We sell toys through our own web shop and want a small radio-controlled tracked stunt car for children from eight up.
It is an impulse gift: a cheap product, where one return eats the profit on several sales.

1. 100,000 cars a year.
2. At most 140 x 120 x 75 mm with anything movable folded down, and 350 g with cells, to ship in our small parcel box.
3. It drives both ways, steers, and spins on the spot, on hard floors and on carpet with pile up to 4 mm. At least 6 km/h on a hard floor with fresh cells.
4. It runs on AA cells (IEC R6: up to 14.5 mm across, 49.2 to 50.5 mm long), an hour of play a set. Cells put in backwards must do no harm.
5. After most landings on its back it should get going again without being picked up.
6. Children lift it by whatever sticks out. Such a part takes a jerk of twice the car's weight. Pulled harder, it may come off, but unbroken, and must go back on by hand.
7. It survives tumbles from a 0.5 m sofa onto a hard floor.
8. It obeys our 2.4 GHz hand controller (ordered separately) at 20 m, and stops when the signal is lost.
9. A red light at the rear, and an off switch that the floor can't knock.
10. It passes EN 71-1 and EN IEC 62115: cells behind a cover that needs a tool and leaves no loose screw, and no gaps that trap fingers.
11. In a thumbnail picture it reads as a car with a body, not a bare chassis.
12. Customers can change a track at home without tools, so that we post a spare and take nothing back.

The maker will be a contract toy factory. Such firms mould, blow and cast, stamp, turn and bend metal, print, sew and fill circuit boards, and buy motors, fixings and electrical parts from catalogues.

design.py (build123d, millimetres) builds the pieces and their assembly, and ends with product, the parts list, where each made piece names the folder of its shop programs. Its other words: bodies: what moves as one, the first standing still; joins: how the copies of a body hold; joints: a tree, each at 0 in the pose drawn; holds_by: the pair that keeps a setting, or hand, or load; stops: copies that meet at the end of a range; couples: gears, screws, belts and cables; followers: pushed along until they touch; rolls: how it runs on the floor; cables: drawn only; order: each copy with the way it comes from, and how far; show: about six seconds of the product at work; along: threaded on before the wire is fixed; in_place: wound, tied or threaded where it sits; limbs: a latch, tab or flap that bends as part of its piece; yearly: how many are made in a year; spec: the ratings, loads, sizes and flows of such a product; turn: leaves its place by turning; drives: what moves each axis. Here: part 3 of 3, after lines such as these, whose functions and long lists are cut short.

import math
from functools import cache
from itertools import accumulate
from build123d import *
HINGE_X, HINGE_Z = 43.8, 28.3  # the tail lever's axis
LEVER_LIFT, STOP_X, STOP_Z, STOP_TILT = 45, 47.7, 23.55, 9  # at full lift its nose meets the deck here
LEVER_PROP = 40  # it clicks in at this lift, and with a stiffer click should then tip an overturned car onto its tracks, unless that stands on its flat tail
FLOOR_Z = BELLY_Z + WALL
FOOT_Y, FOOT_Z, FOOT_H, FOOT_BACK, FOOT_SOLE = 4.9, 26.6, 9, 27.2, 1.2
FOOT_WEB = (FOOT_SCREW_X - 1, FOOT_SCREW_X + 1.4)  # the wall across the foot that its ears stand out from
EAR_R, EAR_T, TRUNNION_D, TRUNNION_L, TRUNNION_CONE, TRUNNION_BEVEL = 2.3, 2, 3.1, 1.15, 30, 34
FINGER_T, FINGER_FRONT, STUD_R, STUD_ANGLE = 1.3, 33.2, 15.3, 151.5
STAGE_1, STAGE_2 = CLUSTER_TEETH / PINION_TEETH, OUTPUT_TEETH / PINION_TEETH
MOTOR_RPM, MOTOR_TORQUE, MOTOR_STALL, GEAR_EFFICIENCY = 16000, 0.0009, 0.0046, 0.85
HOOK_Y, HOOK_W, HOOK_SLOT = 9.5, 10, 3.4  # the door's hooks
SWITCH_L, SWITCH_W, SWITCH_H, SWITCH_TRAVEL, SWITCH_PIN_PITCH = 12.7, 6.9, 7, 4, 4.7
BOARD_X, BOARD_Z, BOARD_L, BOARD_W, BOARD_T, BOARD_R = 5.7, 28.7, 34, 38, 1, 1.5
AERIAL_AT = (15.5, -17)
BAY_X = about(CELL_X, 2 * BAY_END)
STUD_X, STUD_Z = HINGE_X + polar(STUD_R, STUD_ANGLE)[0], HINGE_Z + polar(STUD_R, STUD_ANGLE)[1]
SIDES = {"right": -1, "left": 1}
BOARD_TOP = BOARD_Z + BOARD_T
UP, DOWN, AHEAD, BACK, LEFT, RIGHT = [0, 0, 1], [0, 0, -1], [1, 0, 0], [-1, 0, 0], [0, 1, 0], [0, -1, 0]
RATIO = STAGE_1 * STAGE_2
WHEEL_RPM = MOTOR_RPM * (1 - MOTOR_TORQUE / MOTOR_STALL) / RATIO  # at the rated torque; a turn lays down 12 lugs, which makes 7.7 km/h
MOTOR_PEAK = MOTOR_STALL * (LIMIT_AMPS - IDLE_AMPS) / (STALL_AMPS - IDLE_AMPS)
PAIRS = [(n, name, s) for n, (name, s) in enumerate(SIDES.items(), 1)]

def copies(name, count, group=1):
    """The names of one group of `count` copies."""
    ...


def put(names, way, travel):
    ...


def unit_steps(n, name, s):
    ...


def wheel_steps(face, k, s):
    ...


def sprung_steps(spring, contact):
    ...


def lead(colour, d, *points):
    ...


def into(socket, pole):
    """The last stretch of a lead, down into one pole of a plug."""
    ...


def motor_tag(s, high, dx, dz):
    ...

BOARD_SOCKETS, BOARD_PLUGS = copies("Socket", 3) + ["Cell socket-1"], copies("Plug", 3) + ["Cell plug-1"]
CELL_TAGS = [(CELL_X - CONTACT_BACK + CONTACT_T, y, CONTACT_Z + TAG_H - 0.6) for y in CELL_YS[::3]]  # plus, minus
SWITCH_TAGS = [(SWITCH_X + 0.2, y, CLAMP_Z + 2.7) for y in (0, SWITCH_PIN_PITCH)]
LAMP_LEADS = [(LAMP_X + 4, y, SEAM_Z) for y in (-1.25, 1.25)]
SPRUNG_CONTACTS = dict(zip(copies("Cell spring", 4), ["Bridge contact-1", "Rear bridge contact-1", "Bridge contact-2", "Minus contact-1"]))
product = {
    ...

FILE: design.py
    "stops": [{"joint": "lever", "at": at, "between": ["Tail lever-1", "Shell-1"]} for at in (0, LEVER_LIFT)] + [{"joint": "switch", "at": at, "between": ["Switch knob-1", "Switch-1"]} for at in (0, SWITCH_TRAVEL)],
    "limbs": [limb for n, name, s in PAIRS for limb in (
        {"name": f"{name} finger", "of": "Hinge foot-1", "box": [[FOOT_BACK - 1, min(s * 3, s * 7), FOOT_Z + FOOT_SOLE + 0.1], [FINGER_FRONT + 0.3, max(s * 3, s * 7), STUD_Z + 3]], "at": [STUD_X, s * (FOOT_Y - FINGER_T / 2), FOOT_Z + FOOT_SOLE], "axis": [s, 0, 0], "range": [0, 5]},
        {"name": f"{name} ear", "of": "Hinge foot-1", "box": [[FOOT_WEB[1] + 0.2, min(s * 2.4, s * 7), FOOT_Z - 1], [HINGE_X + EAR_R + 1, max(s * 2.4, s * 7), FOOT_Z + FOOT_H + 1]], "at": [FOOT_WEB[1], s * (FOOT_Y - EAR_T / 2), HINGE_Z], "axis": [0, 0, -s], "range": [0, 7]},
    )],
    "followers": [{"joint": f"{name} finger", "between": [f"{name} finger", "Tail lever-1"], "toward": -1} for name in SIDES],
    "couples": [couple for n, name, s in PAIRS for couple in (
        {"follows": f"{name} cluster", "drive": f"{name} drive", "ratio": -STAGE_2, "between": [f"Cluster gear-{n}", f"Output gear-{n}"]},
        {"follows": f"{name} motor", "drive": f"{name} cluster", "ratio": -STAGE_1, "between": [f"Pinion-{n}", f"Cluster gear-{n}"]},
        {"follows": f"{name} idler", "drive": f"{name} drive", "between": [f"Idler-{n}", f"Drive wheel-{n}"], "belt": f"Track-{n}"},
    )],
    "drives": [{"joint": f"{name} drive", "by": [f"Motor-{n}", f"Motor shaft-{n}"], "rated": MOTOR_TORQUE * RATIO * GEAR_EFFICIENCY, "peak": MOTOR_PEAK * RATIO * GEAR_EFFICIENCY, "speed": 6 * WHEEL_RPM} for n, name, s in PAIRS],
    "rolls": {"along": AHEAD, "wheels": [[f"{name} {joint}", f"{wheel}-{n}"] for n, name, s in PAIRS for joint, wheel in (("drive", "Drive wheel"), ("idler", "Idler"))], "driven_by": "right drive"},
    # Supply: four AA cells in series, 6 V, 0.7 A running and 2.2 A at the most; plus runs through the slide switch (drawn on), a JST XH plug and, on the board, a MOSFET against reversed cells and a 1.5 A resettable fuse.
    # 6 V rail: a DRV8833, whose two interlocked bridges drive, brake and reverse the motors, and chop each at 1.1 A, also when it is stalled or reversed at speed.
    # 3.3 V rail: AP2204K, 30 mA, behind a Schottky diode and 330 uF, for the 2.4 GHz receiver, the controller and the tail lamp (5 mA through its resistor).
    # Right motor: bridge A; left motor: bridge B; each through a 0.5 A resettable fuse, by a 26 AWG pair with a JST PH plug, with 100 nF across its tags.
    # Tail lamp: a controller output, by a 30 AWG pair. Aerial: 31 mm of wire.
    # The controller's program, loaded at its UPDI pad, brakes for 0.15 s before it reverses, rests a motor that has drawn over 0.6 A for 10 s, and stops both when the signal is lost; it and the hand controller are left out
    "cables": [
        lead("red", 1, (CELL_TAGS[0], AHEAD), ((-9.5, -15, 24.6), LEFT), ((-9.5, 7, 24.2), LEFT), ((-16, 12.4, 24), BACK), ((-21, 12.4, 23), [-1, 0, -0.4]), ((-29, 5, 18), [-0.6, -1, -0.2]), ((-39, 0, 19.4), BACK), (SWITCH_TAGS[0], BACK)),
        lead("red", 1, (SWITCH_TAGS[1], AHEAD), ((-39, 4.2, 18.4), [1, 0, -0.4]), ((-30, 7.5, 15.8), [1, 0.8, 0]), ((-22.5, 13.8, 20), [0.5, 0, 1]), ((-17.5, 13.9, 25), [1, 0, 0.6]), ((-13, 16.5, 32), UP), ((-13, 16.5, 40.3), UP), *into("cells", 1)),
        lead("black", 1, (CELL_TAGS[1], AHEAD), ((-10, 21, 30.5), [0.3, -0.2, 1]), ((-4.5, 16.8, 35.5), [0.6, -0.8, 0.7]), ((-1.5, 10.5, 40.8), [0, -0.3, 1]), *into("cells", -1)),
        lead("red", 1, (motor_tag(-1, 1, 1, 0), AHEAD), ((-14, 9.5, 43.5), [1, -0.8, 0.2]), *into("right motor", 1)),
        lead("black", 1, (motor_tag(-1, -1, 1, 0), AHEAD), ((-16, 13.8, 35), UP), ((-15.5, 13.5, 41), [0.1, -0.2, 1]), ((-11.5, 6.5, 46.5), [0.6, -1, -0.1]), *into("right motor", -1)),
        lead("red", 1, (motor_tag(1, 1, 0, 0.2), UP), ((-37.5, -9, 48.6), [1, 1, 0.3]), ((-24, -3, 48.4), AHEAD), ((-12, -7, 46.5), [1, -0.8, -0.4]), *into("left motor", 1)),
        lead("black", 1, (motor_tag(1, -1, 1, 0), AHEAD), ((-35.5, -12.6, 33), UP), ((-35.5, -12.6, 42), UP), ((-31.5, -7.5, 47.6), [1, 1, 0.2]), ((-22.5, -4.3, 48), AHEAD), ((-12.5, -9, 45.5), [1, -0.9, -0.4]), *into("left motor", -1)),
        *(lead(colour, 0.8, (at, AHEAD), ((-28, at[1] - 1, 21), AHEAD), ((-17.2, at[1] - 2, 23.7), [1, 0, 0.45]), ((-12.5, at[1] - 2.5, 29.5), UP), ((-12.7, at[1] - 2.5, 39.2), UP), *into("lamp", pole))
          for colour, at, pole in zip(("red", "black"), LAMP_LEADS, (-1, 1))),
        lead("white", 0.8, ((BOARD_X + AERIAL_AT[0], AERIAL_AT[1], BOARD_TOP), UP), ((17.5, -13.5, 35.3), [-1, 0.8, 0.4]), ((0, -1, 43.5), [-1, 0.6, 0.5])),
    ],
    "order": [
        {"put": ["Chassis-1"]},
        *(step for spring, contact in SPRUNG_CONTACTS.items() for step in sprung_steps(spring, contact)),
        put("End contact-1", DOWN, 24),
        put(["Switch-1", "Switch knob-1"], UP, 24),
        put("Switch clamp-1", UP, 12),
        put(copies("Clamp screw", 2), UP, 16),
        put("Tail lamp-1", UP, 6),
        *(step for pair in PAIRS for step in unit_steps(*pair)),
        {"group": "receiver", "steps": [{"put": ["Receiver board-1"]}, put(BOARD_SOCKETS, UP, 5)]},
        put("@receiver", UP, 25),
        put(copies("Board screw", 2), UP, 12),
        put(BOARD_PLUGS, UP, 10),
        put(copies("Side block", 2), UP, 32),
        put(copies("Block screw", 4), UP, 12),
        {"group": "top", "steps": [{"put": ["Shell-1"]}, put("Hinge foot-1", UP, 15), put("Foot screw-1", DOWN, 15)]},
        put("@top", UP, 35),
        put(copies("Hull screw", 4), DOWN, 24),
        put("Tail lever-1", UP, 35),  # it snaps over the trunnions
        *(step for n, name, s in PAIRS for face, k in ((f"Drive wheel-{n}", n), (f"Idler-{n}", n + 2)) for step in wheel_steps(face, k, s)),
        {"put": copies("Track", 2), "in_place": "wound"},  # stretched over the spikes
        *(put(cell, DOWN, 18) for cell in copies("Cell", 4)),
        {"put": ["Cell door-1"], "turn": {"at": [BAY_X[0] - HOOK_SLOT, 0, FLOOR_Z], "axis": LEFT, "angle": 25}, "path": [[4, 0, -1.9], [0, 0, -10]]},
        put("Door screw-1", DOWN, 12),  # its thread is driven through the door, which then keeps it by its neck
    ],
    "show": [
        {"light": True, "seconds": 0.5},
        {"move": {"right drive": 540, "left drive": 540}, "seconds": 2, "steady": True},
        {"move": {"lever": LEVER_PROP}, "seconds": 0.8},  # clicked up by hand
        {"move": {"right drive": 0, "left drive": 0}, "seconds": 2, "steady": True},
        {"move": {"lever": 0}, "seconds": 0.7},
    ],
    "spec": {"size": [125, 110, 70], "grams": 293, "volts": 6, "loads": [{"joint": "lever", "newtons": 6}]},
}
